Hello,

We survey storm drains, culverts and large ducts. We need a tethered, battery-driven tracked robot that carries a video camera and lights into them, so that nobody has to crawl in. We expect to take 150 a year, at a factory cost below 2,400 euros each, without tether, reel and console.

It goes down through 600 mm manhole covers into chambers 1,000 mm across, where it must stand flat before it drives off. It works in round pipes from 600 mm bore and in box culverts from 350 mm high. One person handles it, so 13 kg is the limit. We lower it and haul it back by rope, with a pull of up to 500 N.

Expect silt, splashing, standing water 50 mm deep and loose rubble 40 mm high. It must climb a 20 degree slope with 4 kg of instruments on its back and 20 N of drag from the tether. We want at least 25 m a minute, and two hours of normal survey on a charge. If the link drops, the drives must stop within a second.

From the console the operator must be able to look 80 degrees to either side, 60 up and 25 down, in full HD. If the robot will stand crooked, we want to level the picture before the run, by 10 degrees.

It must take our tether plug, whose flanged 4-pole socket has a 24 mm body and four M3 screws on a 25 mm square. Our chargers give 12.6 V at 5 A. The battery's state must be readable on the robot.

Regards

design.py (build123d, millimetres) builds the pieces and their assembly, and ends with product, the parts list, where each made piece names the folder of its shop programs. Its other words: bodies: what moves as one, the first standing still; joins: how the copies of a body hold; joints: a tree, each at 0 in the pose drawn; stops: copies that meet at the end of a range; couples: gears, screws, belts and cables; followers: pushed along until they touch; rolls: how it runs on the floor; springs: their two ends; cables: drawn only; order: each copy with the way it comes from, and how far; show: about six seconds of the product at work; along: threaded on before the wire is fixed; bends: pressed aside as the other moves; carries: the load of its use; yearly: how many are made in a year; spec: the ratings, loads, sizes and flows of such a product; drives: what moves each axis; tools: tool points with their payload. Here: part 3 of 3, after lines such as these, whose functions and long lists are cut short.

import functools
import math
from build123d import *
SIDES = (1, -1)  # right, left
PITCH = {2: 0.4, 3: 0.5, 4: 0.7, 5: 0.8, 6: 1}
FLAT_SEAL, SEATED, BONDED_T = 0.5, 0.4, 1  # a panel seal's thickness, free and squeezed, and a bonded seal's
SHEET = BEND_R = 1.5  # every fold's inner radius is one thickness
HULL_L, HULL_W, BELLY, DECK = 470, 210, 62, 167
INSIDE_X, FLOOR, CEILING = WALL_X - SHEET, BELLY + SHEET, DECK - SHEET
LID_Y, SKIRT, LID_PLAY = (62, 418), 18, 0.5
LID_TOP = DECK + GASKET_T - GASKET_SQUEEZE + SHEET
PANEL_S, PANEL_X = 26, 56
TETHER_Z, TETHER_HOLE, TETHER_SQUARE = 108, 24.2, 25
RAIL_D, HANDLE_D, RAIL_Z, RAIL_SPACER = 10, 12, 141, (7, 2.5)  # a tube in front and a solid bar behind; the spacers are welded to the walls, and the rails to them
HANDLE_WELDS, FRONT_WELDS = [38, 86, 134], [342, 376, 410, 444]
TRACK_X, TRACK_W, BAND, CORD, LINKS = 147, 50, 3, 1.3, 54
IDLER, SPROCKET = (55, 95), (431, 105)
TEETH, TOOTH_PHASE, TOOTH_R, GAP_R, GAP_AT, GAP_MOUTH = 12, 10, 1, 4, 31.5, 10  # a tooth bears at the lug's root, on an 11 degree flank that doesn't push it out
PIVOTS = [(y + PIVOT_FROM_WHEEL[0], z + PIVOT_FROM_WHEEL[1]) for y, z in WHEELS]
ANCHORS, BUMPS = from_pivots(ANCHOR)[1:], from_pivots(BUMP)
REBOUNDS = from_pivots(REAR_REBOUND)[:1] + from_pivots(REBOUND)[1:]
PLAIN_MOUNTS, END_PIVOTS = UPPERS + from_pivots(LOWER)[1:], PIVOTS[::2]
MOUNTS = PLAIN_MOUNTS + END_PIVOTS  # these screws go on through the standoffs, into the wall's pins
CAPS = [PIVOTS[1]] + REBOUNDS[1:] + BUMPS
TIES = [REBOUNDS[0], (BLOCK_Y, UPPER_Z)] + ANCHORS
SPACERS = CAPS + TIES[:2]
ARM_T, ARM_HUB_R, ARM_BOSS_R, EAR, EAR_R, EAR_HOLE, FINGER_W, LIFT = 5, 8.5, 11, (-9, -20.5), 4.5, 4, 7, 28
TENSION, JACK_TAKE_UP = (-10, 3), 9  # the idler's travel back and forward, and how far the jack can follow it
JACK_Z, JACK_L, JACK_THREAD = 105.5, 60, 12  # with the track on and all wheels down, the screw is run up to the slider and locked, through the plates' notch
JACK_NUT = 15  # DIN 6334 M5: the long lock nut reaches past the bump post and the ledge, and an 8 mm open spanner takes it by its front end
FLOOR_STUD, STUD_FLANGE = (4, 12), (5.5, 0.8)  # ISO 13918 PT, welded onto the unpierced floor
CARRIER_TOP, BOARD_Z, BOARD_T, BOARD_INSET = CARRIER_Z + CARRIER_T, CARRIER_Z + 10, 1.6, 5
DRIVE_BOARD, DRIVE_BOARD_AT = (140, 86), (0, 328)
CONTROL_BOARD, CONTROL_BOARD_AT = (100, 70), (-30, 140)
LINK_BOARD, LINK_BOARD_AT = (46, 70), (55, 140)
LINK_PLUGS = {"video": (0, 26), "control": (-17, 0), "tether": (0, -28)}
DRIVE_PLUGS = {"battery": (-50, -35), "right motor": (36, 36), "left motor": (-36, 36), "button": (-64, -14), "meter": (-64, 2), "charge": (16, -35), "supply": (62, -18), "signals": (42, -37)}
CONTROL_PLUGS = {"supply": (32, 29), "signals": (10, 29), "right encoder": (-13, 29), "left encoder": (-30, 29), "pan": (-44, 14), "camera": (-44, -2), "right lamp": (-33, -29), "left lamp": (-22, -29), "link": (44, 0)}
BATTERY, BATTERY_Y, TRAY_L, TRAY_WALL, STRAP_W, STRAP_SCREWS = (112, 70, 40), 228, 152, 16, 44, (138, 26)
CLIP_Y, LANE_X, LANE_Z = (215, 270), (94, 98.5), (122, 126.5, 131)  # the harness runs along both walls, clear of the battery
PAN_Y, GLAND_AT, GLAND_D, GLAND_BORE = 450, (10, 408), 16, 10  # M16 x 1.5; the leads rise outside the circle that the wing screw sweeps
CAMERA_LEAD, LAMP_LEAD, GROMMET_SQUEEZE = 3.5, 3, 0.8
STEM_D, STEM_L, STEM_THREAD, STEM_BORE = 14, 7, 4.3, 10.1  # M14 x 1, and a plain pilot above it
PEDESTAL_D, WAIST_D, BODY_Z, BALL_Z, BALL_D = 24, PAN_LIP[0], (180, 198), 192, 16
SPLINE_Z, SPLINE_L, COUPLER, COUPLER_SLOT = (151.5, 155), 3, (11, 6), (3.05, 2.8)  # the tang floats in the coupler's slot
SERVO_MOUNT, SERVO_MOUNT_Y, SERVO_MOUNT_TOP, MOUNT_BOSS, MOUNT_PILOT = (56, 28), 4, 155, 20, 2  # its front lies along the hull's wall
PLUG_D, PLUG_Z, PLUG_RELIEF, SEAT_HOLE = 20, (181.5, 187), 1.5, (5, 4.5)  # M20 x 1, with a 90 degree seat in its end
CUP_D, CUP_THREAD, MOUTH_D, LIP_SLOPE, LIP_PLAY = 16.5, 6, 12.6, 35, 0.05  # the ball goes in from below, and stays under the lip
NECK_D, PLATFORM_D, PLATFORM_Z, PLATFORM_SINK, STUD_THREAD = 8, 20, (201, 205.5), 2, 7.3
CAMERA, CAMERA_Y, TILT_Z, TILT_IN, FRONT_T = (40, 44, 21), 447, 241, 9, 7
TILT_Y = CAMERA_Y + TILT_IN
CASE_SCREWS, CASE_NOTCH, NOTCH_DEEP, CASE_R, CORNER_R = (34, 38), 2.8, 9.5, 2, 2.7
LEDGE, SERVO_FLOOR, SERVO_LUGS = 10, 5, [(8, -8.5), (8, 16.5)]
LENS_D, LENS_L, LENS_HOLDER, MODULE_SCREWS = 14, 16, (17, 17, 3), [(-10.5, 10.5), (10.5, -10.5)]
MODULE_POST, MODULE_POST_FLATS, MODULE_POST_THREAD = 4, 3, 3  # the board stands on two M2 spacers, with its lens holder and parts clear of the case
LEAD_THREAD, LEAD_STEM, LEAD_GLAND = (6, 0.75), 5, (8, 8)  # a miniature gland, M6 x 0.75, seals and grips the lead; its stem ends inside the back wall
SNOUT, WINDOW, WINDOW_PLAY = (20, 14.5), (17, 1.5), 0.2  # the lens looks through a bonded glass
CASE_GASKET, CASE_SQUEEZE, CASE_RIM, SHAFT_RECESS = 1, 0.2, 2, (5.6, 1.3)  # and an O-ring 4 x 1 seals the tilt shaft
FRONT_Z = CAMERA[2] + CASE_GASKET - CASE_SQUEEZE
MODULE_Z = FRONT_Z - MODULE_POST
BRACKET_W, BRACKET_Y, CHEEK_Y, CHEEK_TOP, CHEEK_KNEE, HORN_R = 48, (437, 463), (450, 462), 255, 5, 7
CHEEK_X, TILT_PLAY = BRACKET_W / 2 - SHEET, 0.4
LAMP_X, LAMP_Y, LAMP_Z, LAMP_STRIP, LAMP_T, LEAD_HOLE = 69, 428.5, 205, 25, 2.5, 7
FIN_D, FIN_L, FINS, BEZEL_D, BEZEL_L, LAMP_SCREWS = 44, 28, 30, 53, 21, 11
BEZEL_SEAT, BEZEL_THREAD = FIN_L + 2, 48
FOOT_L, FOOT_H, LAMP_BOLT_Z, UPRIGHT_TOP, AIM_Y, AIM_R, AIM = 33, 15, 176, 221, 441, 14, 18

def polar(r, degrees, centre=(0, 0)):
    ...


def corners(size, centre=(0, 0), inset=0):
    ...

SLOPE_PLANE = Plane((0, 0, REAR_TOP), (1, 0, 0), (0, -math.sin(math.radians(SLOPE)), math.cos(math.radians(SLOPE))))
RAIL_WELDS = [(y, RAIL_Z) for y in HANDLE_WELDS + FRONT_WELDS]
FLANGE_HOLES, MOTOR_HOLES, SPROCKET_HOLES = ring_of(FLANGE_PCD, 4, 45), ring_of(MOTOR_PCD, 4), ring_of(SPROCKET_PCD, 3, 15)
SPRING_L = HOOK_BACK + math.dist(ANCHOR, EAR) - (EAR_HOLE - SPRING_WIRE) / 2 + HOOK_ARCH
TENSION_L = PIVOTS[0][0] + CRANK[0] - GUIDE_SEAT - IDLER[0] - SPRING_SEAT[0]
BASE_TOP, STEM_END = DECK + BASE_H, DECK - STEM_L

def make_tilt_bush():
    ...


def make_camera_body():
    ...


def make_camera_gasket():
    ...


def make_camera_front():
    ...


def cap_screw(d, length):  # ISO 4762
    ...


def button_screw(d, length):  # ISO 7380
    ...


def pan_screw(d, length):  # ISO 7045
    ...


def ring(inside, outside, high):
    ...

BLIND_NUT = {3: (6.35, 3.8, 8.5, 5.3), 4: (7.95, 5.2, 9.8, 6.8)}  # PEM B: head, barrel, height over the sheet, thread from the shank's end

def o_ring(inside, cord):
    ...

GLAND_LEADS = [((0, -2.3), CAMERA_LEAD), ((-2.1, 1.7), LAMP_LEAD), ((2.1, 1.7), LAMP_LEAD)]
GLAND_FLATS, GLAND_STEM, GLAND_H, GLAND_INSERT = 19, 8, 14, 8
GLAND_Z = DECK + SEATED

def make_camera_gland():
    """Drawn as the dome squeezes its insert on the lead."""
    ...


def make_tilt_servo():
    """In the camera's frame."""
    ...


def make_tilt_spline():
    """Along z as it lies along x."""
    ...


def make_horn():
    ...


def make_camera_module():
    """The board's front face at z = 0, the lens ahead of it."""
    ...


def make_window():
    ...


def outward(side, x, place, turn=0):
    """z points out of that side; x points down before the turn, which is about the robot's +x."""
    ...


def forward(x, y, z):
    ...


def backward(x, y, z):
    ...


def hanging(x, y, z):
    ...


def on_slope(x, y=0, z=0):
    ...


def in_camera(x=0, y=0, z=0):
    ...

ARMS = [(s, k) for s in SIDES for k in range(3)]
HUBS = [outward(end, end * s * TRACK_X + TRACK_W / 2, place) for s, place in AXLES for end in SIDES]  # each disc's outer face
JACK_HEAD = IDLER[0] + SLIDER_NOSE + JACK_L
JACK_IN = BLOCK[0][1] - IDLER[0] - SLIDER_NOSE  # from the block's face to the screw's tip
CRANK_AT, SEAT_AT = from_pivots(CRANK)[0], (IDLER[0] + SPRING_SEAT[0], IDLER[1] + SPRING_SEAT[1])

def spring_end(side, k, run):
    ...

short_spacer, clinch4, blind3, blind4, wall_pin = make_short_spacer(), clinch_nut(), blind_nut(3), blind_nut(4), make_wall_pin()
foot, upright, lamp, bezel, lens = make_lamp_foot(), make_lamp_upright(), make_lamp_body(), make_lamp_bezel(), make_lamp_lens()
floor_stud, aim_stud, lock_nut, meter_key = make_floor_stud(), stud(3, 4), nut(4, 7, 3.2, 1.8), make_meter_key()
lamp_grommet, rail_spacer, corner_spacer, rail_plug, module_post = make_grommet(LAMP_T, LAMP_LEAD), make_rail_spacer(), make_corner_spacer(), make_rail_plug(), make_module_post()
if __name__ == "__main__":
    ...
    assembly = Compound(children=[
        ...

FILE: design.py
        Pos(0, PAN_Y, PLATFORM_Z[1] + SHEET) * cap_screw(5, 10),  # Bracket screw-1
        in_camera() * make_camera_body(),  # Camera body-1
        in_camera(0, 0, CAMERA[2]) * make_camera_gasket(),  # Camera gasket-1
        in_camera() * hanging(0, 0, FRONT_Z) * make_camera_front(),  # Camera front-1
        in_camera(0, 0, FRONT_Z + SNOUT[1]) * make_window(),  # Camera window-1
        *[in_camera() * hanging(*p, FRONT_Z) * module_post for p in MODULE_SCREWS],  # Module post
        in_camera(0, 0, MODULE_Z) * make_camera_module(),  # Camera module-1
        *[in_camera() * hanging(*p, MODULE_Z - BOARD_T) * pan_screw(2, 4) for p in MODULE_SCREWS],  # Module screw

        *[in_camera() * hanging(*p, NOTCH_DEEP) * cap_screw(2, 16) for p in corners(CASE_SCREWS)],  # Case screw
        in_camera() * hanging(0, 0, 0) * ring(LEAD_THREAD[0], LEAD_GLAND[0], FLAT_SEAL),  # Camera seal-1
        in_camera() * hanging(0, 0, -SEATED) * make_camera_gland(),  # Camera gland-1
        in_camera() * make_tilt_servo(),  # Tilt servo-1
        *[in_camera(*p, LEDGE + 1.5) * pan_screw(2, 5) for p in SERVO_LUGS],  # Lug screw
        outward(1, 0, (TILT_Y, TILT_Z)) * make_tilt_spline(),  # Tilt spline-1
        outward(1, (CAMERA[0] - SHAFT_RECESS[1]) / 2, (TILT_Y, TILT_Z)) * o_ring(4, 1),  # Tilt O-ring-1
        outward(1, CHEEK_X, (TILT_Y, TILT_Z)) * make_horn(),  # Servo horn-1
        *[outward(1, BRACKET_W / 2, (TILT_Y, TILT_Z + k * HORN_R)) * ring(2.1, 4.4, 0.5) for k in (-1, 1)],  # Horn washer
        *[outward(1, BRACKET_W / 2 + 0.5, (TILT_Y, TILT_Z + k * HORN_R)) * pan_screw(2, 4) for k in (-1, 1)],  # Horn screw
        outward(1, BRACKET_W / 2, (TILT_Y, TILT_Z)) * pan_screw(2, 5),  # Spline screw-1
        outward(-1, CAMERA[0] / 2, (TILT_Y, TILT_Z)) * make_tilt_bush(),  # Tilt bush-1
        outward(-1, BRACKET_W / 2 + TILT_PLAY, (TILT_Y, TILT_Z)) * button_screw(3, 8),  # Tilt screw-1

        *[hanging(s * LAMP_X, AIM_Y, CEILING) * blind4 for s in SIDES],  # Aim nut
        *[Pos(s * LAMP_X, AIM_Y + AIM_R, CEILING) * aim_stud for s in SIDES],  # Aim stud
        *[Pos(s * LAMP_X, 0) * foot for s in SIDES],  # Lamp foot
        *[Pos(s * LAMP_X, AIM_Y, DECK + LAMP_T) * ring(4.3, 9, 0.5) for s in SIDES],  # Wave washer
        *[Pos(s * LAMP_X, AIM_Y, DECK + LAMP_T + 0.5) * button_screw(4, 8) for s in SIDES],  # Aim screw
        *[forward(s * LAMP_X, LAMP_Y + LAMP_T, LAMP_BOLT_Z) * clinch4 for s in SIDES],  # Upright nut
        *[backward(s * LAMP_X, LAMP_Y, 0) * upright for s in SIDES],  # Lamp upright
        *[backward(s * LAMP_X, LAMP_Y - LAMP_T, LAMP_BOLT_Z) * button_screw(4, 8) for s in SIDES],  # Upright screw
        *[forward(s * LAMP_X, LAMP_Y - LAMP_T, LAMP_Z) * lamp_grommet for s in SIDES],  # Lamp grommet
        *[forward(s * LAMP_X, LAMP_Y, LAMP_Z) * lamp for s in SIDES],  # Lamp body
        *[forward(s * LAMP_X, LAMP_Y, LAMP_Z) * bezel for s in SIDES],  # Lamp bezel
        *[forward(s * LAMP_X, LAMP_Y, LAMP_Z) * lens for s in SIDES],  # Lamp lens
        *[backward(s * LAMP_X, LAMP_Y - LAMP_T, LAMP_Z + k * LAMP_SCREWS) * button_screw(3, 8) for s in SIDES for k in (-1, 1)],  # Lamp screw
    ])


# ---------------------------------------------------------------- the product

def made(name, material, finish, **more):
    return {name: {"folder": name.lower().replace(" ", "_"), "material": material, "finish": finish, **more}}


def bought(name, what, finish="stainless steel", **more):
    return {name: {"bought": what, "finish": finish, **more}}


def thread(male, d, pitch, start, end):
    return {"male": male, "d": d, "pitch": pitch, "from": list(start), "to": list(end)}


def through(d, pitch, high):
    return [thread(False, d, pitch, (0, 0, 0), (0, 0, high))]


def closed_nut(name, d):
    return bought(name, f"blind self-clinching nut M{d}", material="stainless steel 303", threads=[thread(False, d, PITCH[d], (0, 0, -0.9), (0, 0, BLIND_NUT[d][3] - 0.9))])


def bonded_seal(name, d):
    return bought(name, f"bonded sealing washer M{d}", material="stainless steel 304")


STEEL, MILD, SHEET_ALU, ALU, INOX, POM = "steel DC01", "mild steel S235", "aluminium 5052-H32", "aluminium 6061-T6", "stainless steel 303", "acetal (POM)"
POWDER, ANODISED, BLACKENED, PLASTIC, RUBBER, BRIGHT = "black paint", "black anodised", "blackened steel", "black plastic", "black rubber", "stainless steel"
GEARMOTOR = "DC gear motor 36 mm 12 V 40 W 46:1 150 rpm with keyed shaft and Hall encoder"
PAN_SERVO, TILT_SERVO = "low-profile servo 6 V 1.2 N m metal gears", "sub-micro servo 6 V 0.15 N m metal gears"
METER, CHARGE, TETHER, LAMP = "battery meter LCD 8-70 V 0.1 W", "charging socket M20 12.6 V 5 A with cap", "tether socket 24 mm flanged 4-pole with cap", "LED spotlight 12 V 6 W"
GLAND = "low-profile cable gland M16 with slit three-hole insert 3.5, 3, 3"

PIECES = [
    made("Hull tub", STEEL, POWDER), made("Rear panel", STEEL, POWDER), made("Front panel", STEEL, POWDER), made("Lid", SHEET_ALU, POWDER), made("Lid rib", SHEET_ALU, "aluminium"), made("Lid gasket", "foam", RUBBER),
    made("Handle", MILD, POWDER), made("Front rail", MILD, POWDER), made("Rail spacer", MILD, POWDER), made("Corner spacer", MILD, POWDER),
    made("Wall pin", "stainless steel 304", BRIGHT), made("Short spacer", INOX, BRIGHT),
    made("Standoff", INOX, BRIGHT), made("Inner plate", ALU, POWDER), made("Outer plate", ALU, POWDER), made("Spacer", INOX, BRIGHT), made("Spring post", INOX, BRIGHT),
    made("Swing arm", "structural steel S355", POWDER), made("Pivot bush", "phosphor bronze", "bronze"), made("Spring", "stainless steel 304", BRIGHT), made("Axle", INOX, BRIGHT),
    made("Rear arm", "structural steel S355", POWDER), made("Tension spring", "stainless steel 304", BRIGHT), made("Spring guide", ALU, ANODISED),
    made("Road wheel", POM, PLASTIC), made("Idler", POM, PLASTIC), made("Idler slider", ALU, ANODISED), made("Jack block", ALU, ANODISED), made("Track", "rubber NR", RUBBER),
    made("Motor mount", ALU, "aluminium"), made("Flange gasket", "rubber NBR", RUBBER), made("Drive housing", ALU, ANODISED), made("Drive shaft", INOX, BRIGHT),
    made("Bearing spacer", INOX, BRIGHT), made("Seal sleeve", INOX, BRIGHT), made("Sprocket hub", ALU, ANODISED), made("Hub washer", INOX, BRIGHT), made("Sprocket", POM, PLASTIC),
    made("Carrier", SHEET_ALU, "aluminium"), made("Battery tray", SHEET_ALU, "aluminium"), made("Battery strap", SHEET_ALU, "aluminium"), made("Battery pad", "foam", RUBBER),
    made("Drive board", "FR4", "green plastic"), made("Control board", "FR4", "green plastic"),
    made("Pan base", ALU, ANODISED, threads=[thread(True, STEM_D, 1, (0, 0, STEM_END), (0, 0, STEM_END + STEM_THREAD))]),
    made("Servo mount", ALU, "aluminium", threads=[thread(False, STEM_D, 1, (0, 0, CEILING - MOUNT_PILOT), (0, 0, STEM_END - 1.5))]), made("Pan coupler", "brass C360", "brass"),
    made("Pedestal", ALU, ANODISED, threads=[thread(True, PLUG_D, 1, (0, 0, PLUG_Z[1]), (0, 0, PLUG_Z[0] + PLUG_RELIEF))]),
    made("Ball socket", ALU, ANODISED, threads=[thread(False, PLUG_D, 1, (0, 0, PLUG_Z[0]), (0, 0, PLUG_Z[0] + CUP_THREAD))]),
    made("Ball stud", INOX, BRIGHT), made("Ball pad", "brass C360", "brass"), made("Platform", ALU, ANODISED), made("Camera bracket", STEEL, POWDER), made("Tilt bush", "brass C360", "brass"),
    made("Camera body", ALU, ANODISED), made("Camera gasket", "rubber NBR", RUBBER), made("Camera front", ALU, ANODISED), made("Lamp foot", MILD, POWDER), made("Lamp upright", MILD, POWDER),

    closed_nut("Lid nut", 4), closed_nut("Aim nut", 4), closed_nut("Tether nut", 3), bought("Strap nut", "CLINCH M4"), bought("Upright nut", "CLINCH M4"),
    bought("Aim stud", "STUD M3x4", BLACKENED), bought("Board standoff", "STANDOFF M3x10"), bought("Guide pin", "ISO2338 3x10"), bonded_seal("Flange seal", 4),
    bought("Floor stud", "capacitor-discharge weld stud ISO 13918 PT M4x12", material="stainless steel 304", threads=[thread(True, 4, PITCH[4], (0, 0, STUD_FLANGE[1] + 3 * PITCH[4]), (0, 0, FLOOR_STUD[1]))]),
    bought("Rail plug", "rubber end plug for 10 x 1 tube", RUBBER, material="rubber EPDM", grams=0.6),
    bought("Module post", "male-female hexagon spacer M2x4", "brass", material="brass C360",
           threads=[thread(True, 2, PITCH[2], (0, 0, 0), (0, 0, -MODULE_POST_THREAD)), thread(False, 2, PITCH[2], (0, 0, MODULE_POST), (0, 0, MODULE_POST - MODULE_POST_THREAD))]),
    bought("Vent", "self-adhesive membrane vent 10 mm on a polyester carrier", "white plastic", material="PET", grams=0.1), bought("Camera window", "glass window 17 x 1.5", "clear", material="glass", grams=0.9),
    *[bought(name, what, RUBBER, material="rubber NBR") for name, what in (("Button seal", "flat seal 16x19x0.5"), ("Charge seal", "flat seal 20x26x0.5"), ("Tether seal", "flange gasket for 24 mm socket"),
                                                                           ("Gland seal", "flat seal 16x19x0.5"), ("Pan seal", "flat seal 14x22x0.5"), ("Camera seal", "flat seal 6x8x0.5"))],
    bought("Wheel circlip", "internal circlip DIN 472 22x1", material="stainless spring steel 301", flexible=True), bought("Sprocket washer", "ISO7089 M4"),
    bought("Horn washer", "spring lock washer DIN 127 M2", BLACKENED, material="spring steel"), bought("Cable clip", "self-adhesive cable clip 14 mm", PLASTIC, material="PA6"),
    bought("Lid shim", "self-adhesive nylon washer 4.3x12x0.5", PLASTIC, material="PA6"), bought("Track cord", "endless rubber-coated aramid belt 46 x 0.6 x 1027", "#c9b037 fabric", material="fabric", grams=25),
    bought("Lid screw", "ISO7380 M4x8", BLACKENED), bought("Pivot screw", "ISO4762 M5x40"), bought("Tether screw", "ISO7380 M3x8"),
    bought("Post screw", "ISO4762 M5x10"), bought("Tie screw", "ISO7380 M5x10"), bought("Frame screw", "ISO7380 M5x40"), bought("Axle circlip", "external circlip DIN 471 10x1", material="stainless spring steel 301", flexible=True),
    bought("Jack screw", f"ISO4017 M5x{JACK_L}"), bought("Jack nut", f"long hexagon nut DIN 6334 M5x{JACK_NUT}", material="stainless steel 304", threads=through(5, PITCH[5], JACK_NUT)),
    bought("Motor screw", "ISO4762 M3x12"), bought("Flange screw", "ISO4762 M4x16"),
    bought("Hub screw", "ISO4762 M4x12"), bought("Sprocket screw", "ISO4762 M4x12"),
    bought("Carrier nut", "ISO10511 M4"), bought("Board screw", "ISO7045 M3x6"), bought("Strap screw", "ISO4762 M4x8"), bought("Servo screw", "ISO4762 M3x8"), bought("Pan clip", "DIN6799 6"),
    bought("Bracket screw", "ISO4762 M5x10", BLACKENED), bought("Module screw", "ISO7045 M2x4"), bought("Lug screw", "ISO7045 M2x5"), bought("Case screw", "ISO4762 M2x16"),
    bought("Horn screw", "ISO7045 M2x4", BLACKENED), bought("Spline screw", "ISO7045 M2x5", BLACKENED), bought("Tilt screw", "ISO7380 M3x8", BLACKENED),
    bought("Wave washer", "DIN137 M4"), bought("Aim screw", "ISO7380 M4x8"), bought("Upright screw", "ISO7380 M4x8"), bought("Lamp screw", "ISO7380 M3x8", BLACKENED),
    bought("Wheel bearing inner", "BEARING 6900"), bought("Wheel bearing outer", "BEARING 6900"), bought("Drive bearing inner", "BEARING 6000"), bought("Drive bearing outer", "BEARING 6000"),
    bought("Pan bearing inner", "BEARING 6800"), bought("Pan bearing outer", "BEARING 6800"), bought("Pan O-ring", "ORING 7.5x1.5", RUBBER),
    bought("Sleeve O-ring", "ORING 10x1.5", RUBBER), bought("Tilt O-ring", "ORING 4x1", RUBBER), bought("Pan lip seal", "shaft seal 12x19x3 NBR", RUBBER, material="rubber NBR", grams=1),
    bought("Shaft seal", "shaft seal 15x26x5 NBR", RUBBER, material="rubber NBR", grams=4), *[bought(name, "parallel key DIN 6885 A 3x3x10", material="steel C45") for name in ("Key", "Motor key")],

    bought("Gearmotor", GEARMOTOR, "zinc steel", grams=430, threads=[thread(False, 3, 0.5, (*p, 0), (*p, -7)) for p in MOTOR_HOLES]), bought("Motor shaft", GEARMOTOR, grams=15),
    bought("Battery", "lithium-ion battery pack 3S4P 11.1 V 10.4 Ah with 25 A protection board and thermistor", "blue plastic", grams=620),
    bought("Link module", "two-wire Ethernet and serial link module 12 V 2 W", "green plastic", grams=40),
    bought("Power button", "latching push button 16 mm 24 V 3 A", grams=16, threads=[thread(True, 16, 1, (0, 0, 0), (0, 0, -18))]),
    bought("Button nut", "panel nut M16x1", material="brass C360", grams=3, threads=through(16, 1, 3)),
    bought("Battery meter", METER, PLASTIC, material="ABS", grams=18), bought("Meter screen", METER, "#8e968c plastic", grams=2), bought("Meter key", METER, "white plastic", grams=0.2),
    bought("Charge socket", CHARGE, PLASTIC, grams=14, threads=[thread(True, 20, 1, (0, 0, 0), (0, 0, -16))]), bought("Charge ring", CHARGE, "chrome", grams=1), bought("Charge cap", CHARGE, RUBBER, grams=3),
    bought("Socket nut", "panel nut M20x1", PLASTIC, material="PA6", grams=1, threads=through(20, 1, 3)),
    bought("Tether socket", TETHER, "chrome", grams=45), bought("Tether cap", TETHER, RUBBER, grams=5),
    bought("Gland", GLAND, PLASTIC, material="PA6", grams=5, threads=[thread(True, GLAND_D, 1.5, (0, 0, 0), (0, 0, -GLAND_STEM))]), bought("Gland insert", GLAND, RUBBER, material="rubber NBR", grams=0.6),
    bought("Gland nut", "gland nut M16x1.5", BLACKENED, material="brass C360", grams=3, threads=through(GLAND_D, 1.5, 3)),
    bought("Pan servo", PAN_SERVO, PLASTIC, grams=44), bought("Pan spline", PAN_SERVO, "brass", grams=2, threads=[thread(False, 3, 0.5, (0, 0, SPLINE_Z[1]), (0, 0, SPLINE_Z[1] - 7))]),
    bought("Tilt servo", TILT_SERVO, "#b02020 plastic", grams=7), bought("Tilt spline", TILT_SERVO, "brass", grams=1, threads=[thread(False, 2, 0.4, (0, 0, CHEEK_X), (0, 0, CHEEK_X - 5))]),
    bought("Servo horn", "aluminium servo horn 14 mm", ANODISED, material=ALU, grams=1, threads=[thread(False, 2, 0.4, (x, 0, 0), (x, 0, -2)) for x in (-HORN_R, HORN_R)]),
    bought("Wing screw", "wing screw M5x6 with nylon patch", BLACKENED, material="stainless steel 304", grams=6, threads=[thread(True, 5, PITCH[5], (0, 0, 0), (0, 0, 6))]),
    bought("Camera module", "board camera 1080p 12 V 1.5 W with M12 lens", PLASTIC, grams=14),
    bought("Camera gland", "miniature cable gland M6x0.75 with strain relief, for 3 to 3.5 mm", BLACKENED, material="brass C360", grams=3, threads=[thread(True, *LEAD_THREAD, (0, 0, 0), (0, 0, -LEAD_STEM))]),
    bought("Lamp grommet", "rubber grommet 3x7 for 2.5 mm sheet", RUBBER, material="rubber EPDM", grams=0.2),
    bought("Lamp body", LAMP, ANODISED, material="aluminium A380", grams=70,
           threads=[thread(True, BEZEL_THREAD, 1, (0, 0, BEZEL_SEAT), (0, 0, BEZEL_SEAT + 4)), *[thread(False, 3, 0.5, (0, y, 0), (0, y, 7)) for y in (-LAMP_SCREWS, LAMP_SCREWS)]]),
    bought("Lamp bezel", LAMP, "aluminium", grams=20, threads=[thread(False, BEZEL_THREAD, 1, (0, 0, BEZEL_SEAT), (0, 0, BEZEL_SEAT + 6))]),
    bought("Lamp lens", LAMP, "clear", material="PC", grams=14),
]


def copies(name, *numbers):
    return [f"{name}-{n}" for n in numbers]


def nth(name, index, each=1):
    """The copies of the unit with this index (from 0), where each unit has so many."""
    return copies(name, *range(index * each + 1, (index + 1) * each + 1))


def each_of(index, *names, each=1):
    return [copy for name in names for copy in nth(name, index, each)]


def hinge(name, on, moves, at, axis=(-1, 0, 0), **more):
    return {"name": name, "type": "hinge", "on": on, "moves": moves, "at": list(at), "axis": list(axis), **more}


HANDS, STATIONS = ("right", "left"), ("rear", "middle", "front")
X, Y, Z = Vector(1, 0, 0), Vector(0, 1, 0), Vector(0, 0, 1)
AXLE_PARTS = ("Wheel bearing inner", "Axle circlip")

bodies = {
    "hull": ["Hull tub-1"],
    "pedestal": each_of(0, "Pedestal", "Pan spline", "Pan coupler", "Pan O-ring", "Pan clip", "Pan bearing inner", "Ball socket", "Ball pad", "Wing screw"),
    "bracket": each_of(0, "Camera bracket", "Ball stud", "Platform", "Bracket screw", "Tilt spline", "Servo horn", "Spline screw") + each_of(0, "Horn screw", "Horn washer", each=2),
    "camera": (each_of(0, "Camera body", "Camera gasket", "Camera front", "Camera window", "Camera module", "Camera seal", "Camera gland", "Tilt servo", "Tilt O-ring", "Tilt bush", "Tilt screw")
               + each_of(0, "Module post", "Module screw", "Lug screw", each=2) + nth("Case screw", 0, 4)),
}
joints = [
    hinge("pan", "hull", "pedestal", (0, PAN_Y, BASE_TOP), Z, range=[-90, 90]),
    {"name": "level", "type": "ball", "on": "pedestal", "moves": "bracket", "at": [0, PAN_Y, BALL_Z], "axis": Z, "range": {"tilt": [-15, 15], "lean": [-15, 15], "turn": [-30, 30]}, "holds_by": ["Ball pad-1", "Ball stud-1"]},
    hinge("tilt", "bracket", "camera", (0, TILT_Y, TILT_Z), X, range=[-30, 70]),
]
# The hull's seams and the reliefs at its lips are TIG welded tight and ground flush, and each wall pin's foot is welded all round, in a jig.
# The floor studs and the rails need no holes. The hull's blind nuts and aim studs are set with sealant, and it is leak-tested before it is coated.
# Every screw and thread of the running gear, drives, camera head and lamps is set with medium thread locker, and the meter is bedded in silicone; neither is listed
joins = [["Rear panel-1", "Hull tub-1", "weld"], ["Front panel-1", "Hull tub-1", "weld"], ["Lid gasket-1", "Lid-1", "glue"], ["Battery pad-1", "Battery strap-1", "glue"],
         *[[rib, "Lid-1", "glue"] for rib in nth("Lid rib", 0, 2)], *[[copy, "Hull tub-1", "glue"] for copy in each_of(0, "Cable clip", "Lid shim", each=4)],
         ["Battery meter-1", "Rear panel-1", "snap"], ["Pan bearing outer-1", "Pan base-1", "press"], ["Pan bearing inner-1", "Pedestal-1", "press"],
         ["Pan lip seal-1", "Pan base-1", "press"], ["Gland insert-1", "Gland-1", "press"], ["Camera window-1", "Camera front-1", "glue"], ["Vent-1", "Hull tub-1", "glue"], ["Pan clip-1", "Pedestal-1", "snap"]]
for part, count, sheet in (("Lid nut", 4, "Hull tub-1"), ("Tether nut", 4, "Rear panel-1"),
                           ("Aim nut", 2, "Front panel-1"), ("Aim stud", 2, "Front panel-1"), ("Strap nut", 4, "Carrier-1"), ("Board standoff", 12, "Carrier-1")):
    joins += [[copy, sheet, "press"] for copy in nth(part, 0, count)]
joins += [[copy, "Hull tub-1", "weld"] for copy in nth("Floor stud", 0, 4) + nth("Wall pin", 0, 2 * len(MOUNTS)) + nth("Rail spacer", 0, 2 * len(RAIL_WELDS))]
joins += [["Handle-1" if y in HANDLE_WELDS else "Front rail-1", copy, "weld"] for copy, (y, _) in zip(nth("Rail spacer", 0, 2 * len(RAIL_WELDS)), 2 * RAIL_WELDS)]
joins += [[copy, other, "weld"] for copy in nth("Corner spacer", 0, 2) for other in ("Rear panel-1", "Handle-1")]
joins += [[copy, "Front rail-1", "press"] for copy in nth("Rail plug", 0, 2)]
stops, couples, followers, springs, drives = [], [], [], [], []


def arm_name(i, k):
    return f"Swing arm-{2 * i + k}" if k else f"Rear arm-{i + 1}"


def spacer_name(i, place):
    return f"Spacer-{i * len(SPACERS) + SPACERS.index(place) + 1}"


def disc_name(n):
    return f"Road wheel-{n}" if n <= 2 * len(ARMS) else f"Idler-{n - 2 * len(ARMS)}"


def twin_discs(name, on, axle, i):
    """The two discs of an axle turn by themselves, and the track turns both."""
    for k, face in enumerate(("outer", "inner")[::SIDES[i]]):
        n, disc = 2 * axle + k + 1, f"{name} {face}"
        bodies[disc] = [disc_name(n), f"Wheel bearing outer-{n}", f"Wheel circlip-{n}"]
        joins.extend([[f"Wheel bearing outer-{n}", disc_name(n), "press"], [f"Wheel circlip-{n}", disc_name(n), "snap"], [f"Axle circlip-{n}", f"Axle-{axle + 1}", "snap"]])
        joints.append(hinge(disc, on, disc, HUBS[n - 1].position))
        couples.append({"follows": disc, "drive": f"{HANDS[i]} track", "between": [disc_name(n), f"Sprocket-{i + 1}"], "belt": f"Track-{i + 1}"})


for i, (side, hand) in enumerate(zip(SIDES, HANDS)):
    x, n, drive = side * TRACK_X, i + 1, f"{hand} track"
    bodies[f"{hand} sprocket"] = (each_of(i, "Sprocket", "Motor shaft", "Motor key", "Drive shaft", "Bearing spacer", "Sleeve O-ring", "Seal sleeve", "Key", "Sprocket hub", "Hub washer", "Hub screw")
                                  + nth("Drive bearing inner", i, 2) + each_of(i, "Sprocket screw", "Sprocket washer", each=3))
    bodies[f"{hand} slider"] = [f"Idler slider-{n}", f"Axle-{6 + n}"] + each_of(6 + i, *AXLE_PARTS, each=2)
    bodies[f"{hand} jack"] = [f"Jack screw-{n}"]
    bodies[f"{hand} lamp"] = each_of(i, "Lamp foot", "Upright nut", "Lamp upright", "Lamp grommet", "Upright screw", "Lamp body", "Lamp bezel", "Lamp lens") + nth("Lamp screw", i, 2)
    joints += [
        hinge(drive, "hull", f"{hand} sprocket", (x, *SPROCKET)),
        {"name": f"{hand} jack", "type": "screw", "on": "hull", "moves": f"{hand} jack", "at": [x, JACK_HEAD, JACK_Z], "axis": Y, "pitch": PITCH[5], "range": [t * 360 / PITCH[5] for t in (-JACK_TAKE_UP, JACK_IN + JACK_NUT)], "comes_out": True},
        {"name": f"{hand} tension", "type": "slide", "on": "hull", "moves": f"{hand} slider", "at": [x, *IDLER], "axis": Y, "range": list(TENSION)},
        hinge(f"{hand} lamp aim", "hull", f"{hand} lamp", (side * LAMP_X, AIM_Y, DECK), Z, range=[-AIM, AIM], holds_by=[f"Wave washer-{n}", f"Lamp foot-{n}"]),
    ]
    followers += [{"joint": f"{hand} tension", "between": [f"Idler slider-{n}", f"Jack screw-{n}"], "pushed": True}]
    stops += [{"joint": f"{hand} lamp aim", "at": at, "between": [f"Lamp foot-{n}", f"Aim stud-{n}"]} for at in (-AIM, AIM)]
    twin_discs(f"{hand} idler", f"{hand} slider", 6 + i, i)
    drives += [{"joint": drive, "by": [f"Gearmotor-{n}", f"Motor shaft-{n}"], "rated": 2, "peak": 5, "speed": 830}]
    joins += [[f"Axle-{6 + n}", f"Idler slider-{n}", "press"], [f"Shaft seal-{n}", f"Drive housing-{n}", "press"], [f"Upright nut-{n}", f"Lamp foot-{n}", "press"],
              [f"Lamp grommet-{n}", f"Lamp upright-{n}", "press"], [f"Track-{n}", f"Track cord-{n}", "overmould"]]
    joins += [[copy, f"Drive housing-{n}", "press"] for copy in nth("Drive bearing outer", i, 2)]
    joins += [[copy, f"Inner plate-{n}", "press"] for copy in nth("Standoff", i, len(MOUNTS)) + nth("Spacer", i, len(SPACERS)) + nth("Spring post", i, 2)]
    for k, station in enumerate(STATIONS):
        a, arm = 3 * i + k, f"{hand} {station} arm"
        bodies[arm] = [arm_name(i, k)] + each_of(a, "Pivot bush", "Axle") + each_of(a, *AXLE_PARTS, each=2)
        joints += [hinge(arm, "hull", arm, (x, *PIVOTS[k]), X, range=[0, LIFT])]
        twin_discs(f"{hand} {station} wheel", arm, a, i)
        stops += [{"joint": arm, "at": at, "between": [arm_name(i, k), spacer_name(i, posts[k])]} for at, posts in ((0, REBOUNDS), (LIFT, BUMPS))]
        joins += [[f"{part}-{a + 1}", arm_name(i, k), "press"] for part in ("Pivot bush", "Axle")]
        if k:
            springs += [{"copy": f"Spring-{2 * i + k}", "from": ["hull", spring_end(side, k, 0)], "to": [arm, spring_end(side, k, SPRING_L)]}]
    guide = f"{hand} spring guide"
    bodies[guide] = each_of(i, "Spring guide", "Guide pin")
    joints += [hinge(guide, f"{hand} rear arm", guide, (x, *CRANK_AT), X, range=[-LIFT, 0])]
    joins += [[f"Guide pin-{n}", f"Spring guide-{n}", "press"]]
    followers += [{"joint": guide, "between": [f"Spring guide-{n}", f"Idler slider-{n}"], "pushed": True}]  # the slider steers the stem through the spring round it
    springs += [{"copy": f"Tension spring-{n}", "from": [f"{hand} slider", [x, *SEAT_AT]], "to": [guide, [x, SEAT_AT[0] + TENSION_L, SEAT_AT[1]]]}]
drives += [{"joint": "pan", "by": ["Pan servo-1", "Pan spline-1"], "rated": 0.4, "peak": 1.2, "speed": 60},
           {"joint": "tilt", "by": ["Tilt servo-1", "Tilt spline-1"], "rated": 0.05, "peak": 0.15, "speed": 60}]


def put(what, way=None, travel=20):
    what = [what] if isinstance(what, str) else what
    return {"put": what, "from": way, "travel": travel} if way else {"put": what}


def route(what, *moves):
    return {"put": [what] if isinstance(what, str) else what, "path": list(moves)}


def group(name, *steps):
    return {"group": name, "steps": list(steps)}


def disc_steps(i, way):
    """The four discs on one face of a side frame, each with its bearing and two circlips."""
    steps = []
    for axle in (3 * i, 3 * i + 1, 3 * i + 2, 6 + i):
        n = 2 * axle + (1 if way.X > 0 else 2)
        steps += [group(f"disc {n}", put(disc_name(n)), put([f"Wheel bearing inner-{n}", f"Wheel bearing outer-{n}"], -way, 12), put(f"Wheel circlip-{n}", -way, 6)),
                  put(f"@disc {n}", way, 15), put(f"Axle circlip-{n}", way, 5)]
    return steps


def frame_steps(i, out):
    steps = []
    for k in range(3):
        a = 3 * i + k
        guide = [] if k else [put(nth("Spring guide", i), -Y, 10), put(nth("Guide pin", i), X, 12)]
        steps += [group(f"arm {a + 1}", put(arm_name(i, k)), put(nth("Pivot bush", a), X, 12), put(nth("Axle", a), X, 30), *guide), put(f"@arm {a + 1}", out, 40)]
    return [put(nth("Inner plate", i)), put(nth("Standoff", i, len(MOUNTS)), -out, 24), put(nth("Spacer", i, len(SPACERS)) + nth("Spring post", i, 2), out, 10), put(nth("Jack block", i), out, 18), *steps,
            put(nth("Tension spring", i), -Y, 32), group(f"slider {i + 1}", put(nth("Idler slider", i)), put(nth("Axle", 6 + i), X, 35)), route(f"@slider {i + 1}", Y * (TENSION[0] + 1), out * 40),
            put(nth("Spring", i, 2), out, 18), put(nth("Outer plate", i), out, 25),
            put(nth("Post screw", i, len(CAPS)) + nth("Tie screw", i, len(TIES)), out, 15),
            group(f"jack {i + 1}", put(nth("Jack screw", i)), put(nth("Jack nut", i), -Y, JACK_L)), route(f"@jack {i + 1}", Y * (JACK_IN + 1), Z * 25),
            *disc_steps(i, -out)]


def drive_steps(i, out):
    key_way = Vector(0, *polar(1, TOOTH_PHASE))
    near, far = ([f"Drive bearing {part}-{2 * i + k}" for part in ("inner", "outer")] for k in (1, 2))
    return [group(f"motor {i + 1}", put(each_of(i, "Gearmotor", "Motor shaft")), put(nth("Motor key", i), key_way, 5), put(nth("Motor mount", i), out, 22), put(nth("Motor screw", i, 4), out, 15)),
            route(f"@motor {i + 1}", -out * 12, -Y * 90, -out * 20, Z * 100), put(nth("Flange gasket", i), out, 15),
            group(f"housing {i + 1}", put(nth("Drive housing", i)), put(near, -out, 25), put(nth("Bearing spacer", i), out, 20), put(far, out, 15), put(nth("Drive shaft", i), -out, 55),
                  put(nth("Sleeve O-ring", i), out, 20), put(nth("Seal sleeve", i), out, 20), put(nth("Shaft seal", i), out, 20)),
            put(f"@housing {i + 1}", out, 20), put(nth("Flange seal", i, 4), out, 50), put(nth("Flange screw", i, 4), out, 55), put(nth("Key", i), key_way, 8), put(nth("Sprocket hub", i), out, 20),
            put(nth("Hub washer", i), out, 5), put(nth("Hub screw", i), out, 12), put(nth("Sprocket", i), out, 32), put(nth("Sprocket washer", i, 3), out, 5), put(nth("Sprocket screw", i, 3), out, 15)]


def under_deck(what, down):
    return route(what, -Z * down, -Y * 80, Z * 80)


PANEL_OUT = SLOPE_PLANE.z_dir
# A clamp holds the idler forward against its spring while the track goes on.
# The pan servo's unit goes in over the gearmotors, and comes out the same way once the pan base is unscrewed.
order = [
    put("Hull tub-1"), put(nth("Floor stud", 0, 4), Z, 110), *[route(nth("Lid nut", i, 2), -X * s * 35, Z * 110) for i, s in enumerate(SIDES)],
    *[put(nth("Wall pin", i, len(MOUNTS)) + nth("Rail spacer", i, len(RAIL_WELDS)), X * s, 10) for i, s in enumerate(SIDES)],
    group("rear", put("Rear panel-1"), put(nth("Tether nut", 0, 4), Y, 5), put(nth("Corner spacer", 0, 2), -Y, 5)), put("@rear", -Y, 80),
    group("front", put("Front panel-1"), put(each_of(0, "Aim nut", "Aim stud", each=2), -Z, 8)), put("@front", Y, 70),
    put("Handle-1", Z, 45), put("Front rail-1", Z, 45), put(nth("Rail plug", 0, 2), -Y, 12), route("Vent-1", X * 25, Z * 20),
    *[route(nth("Cable clip", i, 2), -X * s * 20, Z * 60) for i, s in enumerate(SIDES)],
    put(["Button seal-1", "Charge seal-1"], PANEL_OUT, 5), put("Tether seal-1", -Y, 5), put("Pan seal-1", Z, 5),
    put("Power button-1", PANEL_OUT, 32), route("Button nut-1", -PANEL_OUT * 30, Y * 70, Z * 60), put(["Battery meter-1", "Meter screen-1", "Meter key-1", "Meter key-2"], PANEL_OUT, 15),
    put(["Charge socket-1", "Charge ring-1", "Charge cap-1"], PANEL_OUT, 20), route("Socket nut-1", -PANEL_OUT * 20, Y * 70, Z * 60), put(["Tether socket-1", "Tether cap-1"], -Y, 20), put(nth("Tether screw", 0, 4), -Y, 25),
    group("gland", put(["Gland-1", "Gland insert-1"]), put("Gland seal-1", -Z, 10)), put("@gland", Z, 12), under_deck("Gland nut-1", 10),
    *[step for i, s in enumerate(SIDES) for step in (
        *drive_steps(i, X * s), group(f"frame {i + 1}", *frame_steps(i, X * s)), put(f"@frame {i + 1}", X * s, 70), put(nth("Frame screw", i, len(PLAIN_MOUNTS)) + nth("Pivot screw", i, 2), X * s, 45),
        group(f"track {i + 1}", put(nth("Track cord", i)), put(nth("Track", i), X * s, 60)), put(f"@track {i + 1}", X * s, 60), *disc_steps(i, X * s))],
    group("pan servo", put("Servo mount-1"), put(["Pan servo-1", "Pan spline-1"], -Z, 16), put(nth("Servo screw", 0, 4), -Z, 22), put("Pan coupler-1", Z, 16)), route("@pan servo", X * 45, -Y * 90, Z * 60),
    group("pan base", put("Pan base-1"), put(["Pan bearing inner-1", "Pan bearing outer-1"], Z, 12), put("Pan lip seal-1", Z, 6),
          group("pedestal", put("Pedestal-1"), put("Pan O-ring-1", -Z, 16)), put("@pedestal", Z, 24), put("Pan clip-1", -X, 12)),
    put("@pan base", Z, 16),
    group("ball", put("Ball socket-1"), put("Ball stud-1", -Z, 24), put("Ball pad-1", X, 12), put("Wing screw-1", X, 8)), put("@ball", Z, 10),
    put("Platform-1", Z, 5), put("Camera bracket-1", Z, 10), put("Bracket screw-1", Z, 60),
    group("camera", put("Camera body-1"), put("Camera seal-1", -Y, 4), put("Camera gland-1", -Y, 8), route(["Tilt servo-1", "Tilt spline-1"], -X * 4.7, Y * 20), put(nth("Lug screw", 0, 2), Y, 15), put("Camera gasket-1", Y, 5),
          group("lens", put("Camera front-1"), put("Camera window-1", Y, 4), put(nth("Module post", 0, 2), -Y, 6), put("Camera module-1", -Y, 20), put(nth("Module screw", 0, 2), -Y, 8)), put("@lens", Y, 10), put(nth("Case screw", 0, 4), -Y, 22),
          put("Tilt O-ring-1", X, 6), put("Servo horn-1", X, 5)),
    put("Tilt bush-1", X, 8), put("@camera", Z, 45), put(nth("Horn washer", 0, 2), X, 4), put(["Horn screw-1", "Horn screw-2", "Spline screw-1"], X, 8), put("Tilt screw-1", -X, 12),
    *[step for i, s in enumerate(SIDES) for step in (
        group(f"foot {i + 1}", put(nth("Lamp foot", i)), put(nth("Upright nut", i), Y, 5)), put(f"@foot {i + 1}", Z, 8), put(nth("Wave washer", i), Z, 18), put(nth("Aim screw", i), Z, 22),
        group(f"lamp {i + 1}", put(each_of(i, "Lamp body", "Lamp bezel", "Lamp lens")), put(nth("Lamp upright", i), -Y, 5), put(nth("Lamp grommet", i), -Y, 5), put(nth("Lamp screw", i, 2), -Y, 8)),
        put(f"@lamp {i + 1}", Z, 60), put(nth("Upright screw", i), -Y, 8))],
    put(nth("Short spacer", 0, 4), Z, 110),
    group("carrier", put("Carrier-1"), put(nth("Strap nut", 0, 4) + nth("Board standoff", 0, 12), -Z, 12), put(each_of(0, "Drive board", "Control board", "Link module"), Z), put(nth("Board screw", 0, 12), Z)),
    put("@carrier", Z, 110), put(nth("Carrier nut", 0, 4), Z, 100), put("Battery tray-1", Z, 100), put("Battery-1", Z, 100),
    group("strap", put("Battery strap-1"), put("Battery pad-1", -Z, 48)), put("@strap", Z, 100), put(nth("Strap screw", 0, 4), Z, 105),
    *[put(nth("Lid shim", i, 2), X * s, 5) for i, s in enumerate(SIDES)],
    group("lid", put("Lid-1"), put(["Lid gasket-1", "Lid rib-1", "Lid rib-2"], -Z, 20)), route("@lid", Z * 14, -Y * 20, Z * 100), *[put(nth("Lid screw", i, 2), X * s, 10) for i, s in enumerate(SIDES)],
]


def lead(d, finish, *points):
    """Each point is (place, heading), or (body, place, heading) if it isn't on the hull."""
    return {"d": d, "finish": finish, "through": [[p[0] if len(p) == 3 else "hull", list(p[-2]), list(p[-1])] for p in points]}


def plug(board, name, rise=0):
    at, plugs = {"drive": (DRIVE_BOARD_AT, DRIVE_PLUGS), "control": (CONTROL_BOARD_AT, CONTROL_PLUGS), "link": (LINK_BOARD_AT, LINK_PLUGS)}[board]
    return Vector(at[0] + plugs[name][0], at[1] + plugs[name][1], BOARD_Z + BOARD_T + rise)


def into(board, name):
    return (plug(board, name, 14), -Z), (plug(board, name), -Z)


def out_of(board, name):
    return (plug(board, name), Z), (plug(board, name, 14), Z)


def behind_panel(x, depth):
    return on_slope(x, 0, -depth).position, -PANEL_OUT


def down_gland(k):
    (dx, dy), _ = GLAND_LEADS[k]
    x, y = GLAND_AT[0] + dx, GLAND_AT[1] + dy
    return ((x, y, GLAND_Z + GLAND_H + 1), -Z), ((x, y, GLAND_Z - GLAND_STEM - 4), -Z), ((x + dx - 6, y - 20, 136 + 4 * bool(k)), (-1, -2, 0))


def lane(side, column, row, way):
    """Through both clips of a wall, forward (way 1) or back (-1)."""
    return [((side * LANE_X[column], y, LANE_Z[row]), Y * way) for y in (CLIP_Y[0] - 10, CLIP_Y[1] + 10)[::way]]


def across(row):
    """From the right wall to the control board, behind the battery."""
    return (66, 184 - 2 * row, 118 + 5 * row), -X

# Rails:
#   battery 11.1 V (12.6 V full), 25 A fuse F1 and main relay K1 on the drive board; the power button feeds K1's coil, so releasing it cuts every drive
#   the pack's volts for the bridges, and for the rest through the 5 A fuse F3
#   each bridge has a shunt and a comparator that chops it at 10 A, the peak torque; the controller reads both currents, and holds a motor to its rated 4.2 A after 3 s above that
#   6 V 3 A for both servos and 5 V 0.1 A for controller and encoders, both made on the control board; the drive board makes its own 5 V for the current limits
# Loads:
#   right and left gearmotor: the bridges Q1 to Q4 and Q5 to Q8, by 2 x 1.5 mm2 to the drive board's XT30 plugs; their encoders by 4 cores to the control board
#   pan servo: 3 cores to the control board
#   camera and tilt servo: one lead of 9 cores, which forks in the hull. Five go to a PicoBlade plug (1 A) on the control board, behind its PTC fuses F1 (12 V, 0.35 A) and
#     F2 (6 V, 0.5 A); the two Ethernet pairs go to a 4-way PicoBlade plug on the link module. The larger plug is 8.6 across its corners, and so passes the deck's gland.
#     The lead is threaded through the camera's own gland before it is wired there, and is changed with the camera.
#   lamps: transistor Q1 on the control board, 2 cores each to a JST PH plug (2 A), behind its PTC fuses F3 and F4 (1.1 A)
#   meter: after the relay, through the drive board's fuse F4; charge socket: before the relay, through its 7.5 A fuse F5
#   tether socket: one pair to the link module; the controller stops both motors 0.5 s after the last command, and then holds them by their encoders; if the rope turns them, it holds the new place and never drives back
RED, GREY = "red plastic", "grey plastic"
FORK = ((-86, 182, 122), (1, -2, -1))
cables = [
    lead(5, RED, ((-50, BATTERY_Y + BATTERY[1] / 2, 104), Y), ((-50, 276, 107), Y), (plug("drive", "battery", 10), -Z), (plug("drive", "battery"), -Z)),
    lead(4, RED, behind_panel(PANEL_X, 15.6), ((74, 70, 114), (1, 2, 0)), *lane(1, 1, 0, 1), ((76, 301, 114), -X), ((38, 296, 112), -X), *into("drive", "charge")),
    lead(3, RUBBER, behind_panel(-PANEL_X, 27.6), ((-74, 76, 108), (-1, 2, 0)), *lane(-1, 1, 0, 1), *into("drive", "button")),
    lead(3, RUBBER, behind_panel(0, 11.5), ((-36, 66, 124), (-1, 1, 0)), *lane(-1, 1, 1, 1), *into("drive", "meter")),
    lead(4, GREY, ((0, 13.6, TETHER_Z), Y), ((50, 90, TETHER_Z), Y), *into("link", "tether")),
    lead(3, GREY, *out_of("link", "control"), ((26, 140, 105), -X), *into("control", "link")),
    lead(4, RED, *out_of("drive", "supply"), *lane(1, 0, 0, -1), across(0), *into("control", "supply")),
    lead(4, GREY, *out_of("drive", "signals"), ((68, 304, 124), X), *lane(1, 0, 1, -1), across(1), *into("control", "signals")),
    lead(3, RUBBER, ((30, PAN_Y, 130), X), ((48, 432, 131), -Y), *lane(1, 1, 2, -1), across(4), *into("control", "pan")),
    # The camera lead's loop, 110 long, swings free between its two glands, and allows full pan at either end of the tilt.
    lead(CAMERA_LEAD, RUBBER, ("camera", (0, CAMERA_Y + MODULE_Z - BOARD_T, TILT_Z), -Y), ("camera", (0, CAMERA_Y - LEAD_GLAND[1] - 2, TILT_Z), -Y), ((22, 385, 220), -Z), *down_gland(0),
         *lane(-1, 0, 1, -1), FORK, *into("control", "camera")),
    lead(2, GREY, FORK, ((-55, 166, 112), X), ((36, 166, 110), X), *into("link", "video")),
]
for i, (side, hand) in enumerate(zip(SIDES, HANDS)):
    x, lamp, over = side * LAMP_X, f"{hand} lamp", side > 0
    cables += [
        lead(4.5, RED, ((side * 22, SPROCKET[0] - 17.8, SPROCKET[1]), -Y), ((side * 34, 384, 110), -Y), *into("drive", f"{hand} motor")),
        lead(3, GREY, ((side * 11, SPROCKET[0] - 15, SPROCKET[1]), -Y), ((side * 24, 370, 124), (side, -2, 0)), *lane(side, over, over, -1), *[across(2)] * over, *into("control", f"{hand} encoder")),
        lead(LAMP_LEAD, RUBBER, (lamp, (x, LAMP_Y + 4, LAMP_Z), -Y), (lamp, (x, LAMP_Y - 6, LAMP_Z), -Y), (lamp, (x, 409, 190), -Z), ((side * 54, 407, 174), -X * side), ((GLAND_AT[0] + side * 13, GLAND_AT[1], 193), -X * side),
             *down_gland(2 - i), *lane(side, 0, 2, -1), *[across(3)] * over, *into("control", f"{hand} lamp")),
    ]

product = {
    "name": "Tracked pipeline inspection crawler",
    "yearly": 150,
    "pieces": {name: entry for piece in PIECES for name, entry in piece.items()},
    "bodies": bodies, "joins": joins, "joints": joints, "stops": stops, "couples": couples, "followers": followers, "springs": springs, "drives": drives, "cables": cables, "order": order,
    "rolls": {"along": Y, "wheels": [[f"{hand} track", f"Sprocket-{i + 1}"] for i, hand in enumerate(HANDS)]},
    "bends": [[f"{layer}-{i + 1}", disc_name(2 * axle + k)] for layer in ("Track", "Track cord") for i in (0, 1) for axle in (3 * i + 2, 6 + i) for k in (1, 2)],
    "tools": [{"on": "Camera module-1", "at": [0, CAMERA_Y + FRONT_Z + SNOUT[1], TILT_Z], "payload_kg": 0}, {"on": "Lid-1", "at": [0, sum(LID_Y) / 2, LID_TOP], "payload_kg": 4}],
    "carries": [{"on": ["Lid-1"], "newtons": 40}],
    "show": [
        {"light": True, "seconds": 0.4},
        {"move": {"roll": 300}, "seconds": 1.6},
        {"move": {"pan": 60, "tilt": 45}, "seconds": 1.2},
        {"move": {"pan": -60, "tilt": -10}, "seconds": 1.6},
        {"move": {"pan": 0, "tilt": 0, "roll": 0}, "seconds": 1.5},
    ],
    "spec": {"grams": 12000, "volts": 11.1, "watts": 50, "run_hours": 2,
             "loads": [{"on": "Handle-1", "newtons": 500, "way": [0, -1, 0], "at": [0, -144.5, RAIL_Z]}, {"joint": "right track", "newton_metres": 5}]},
}
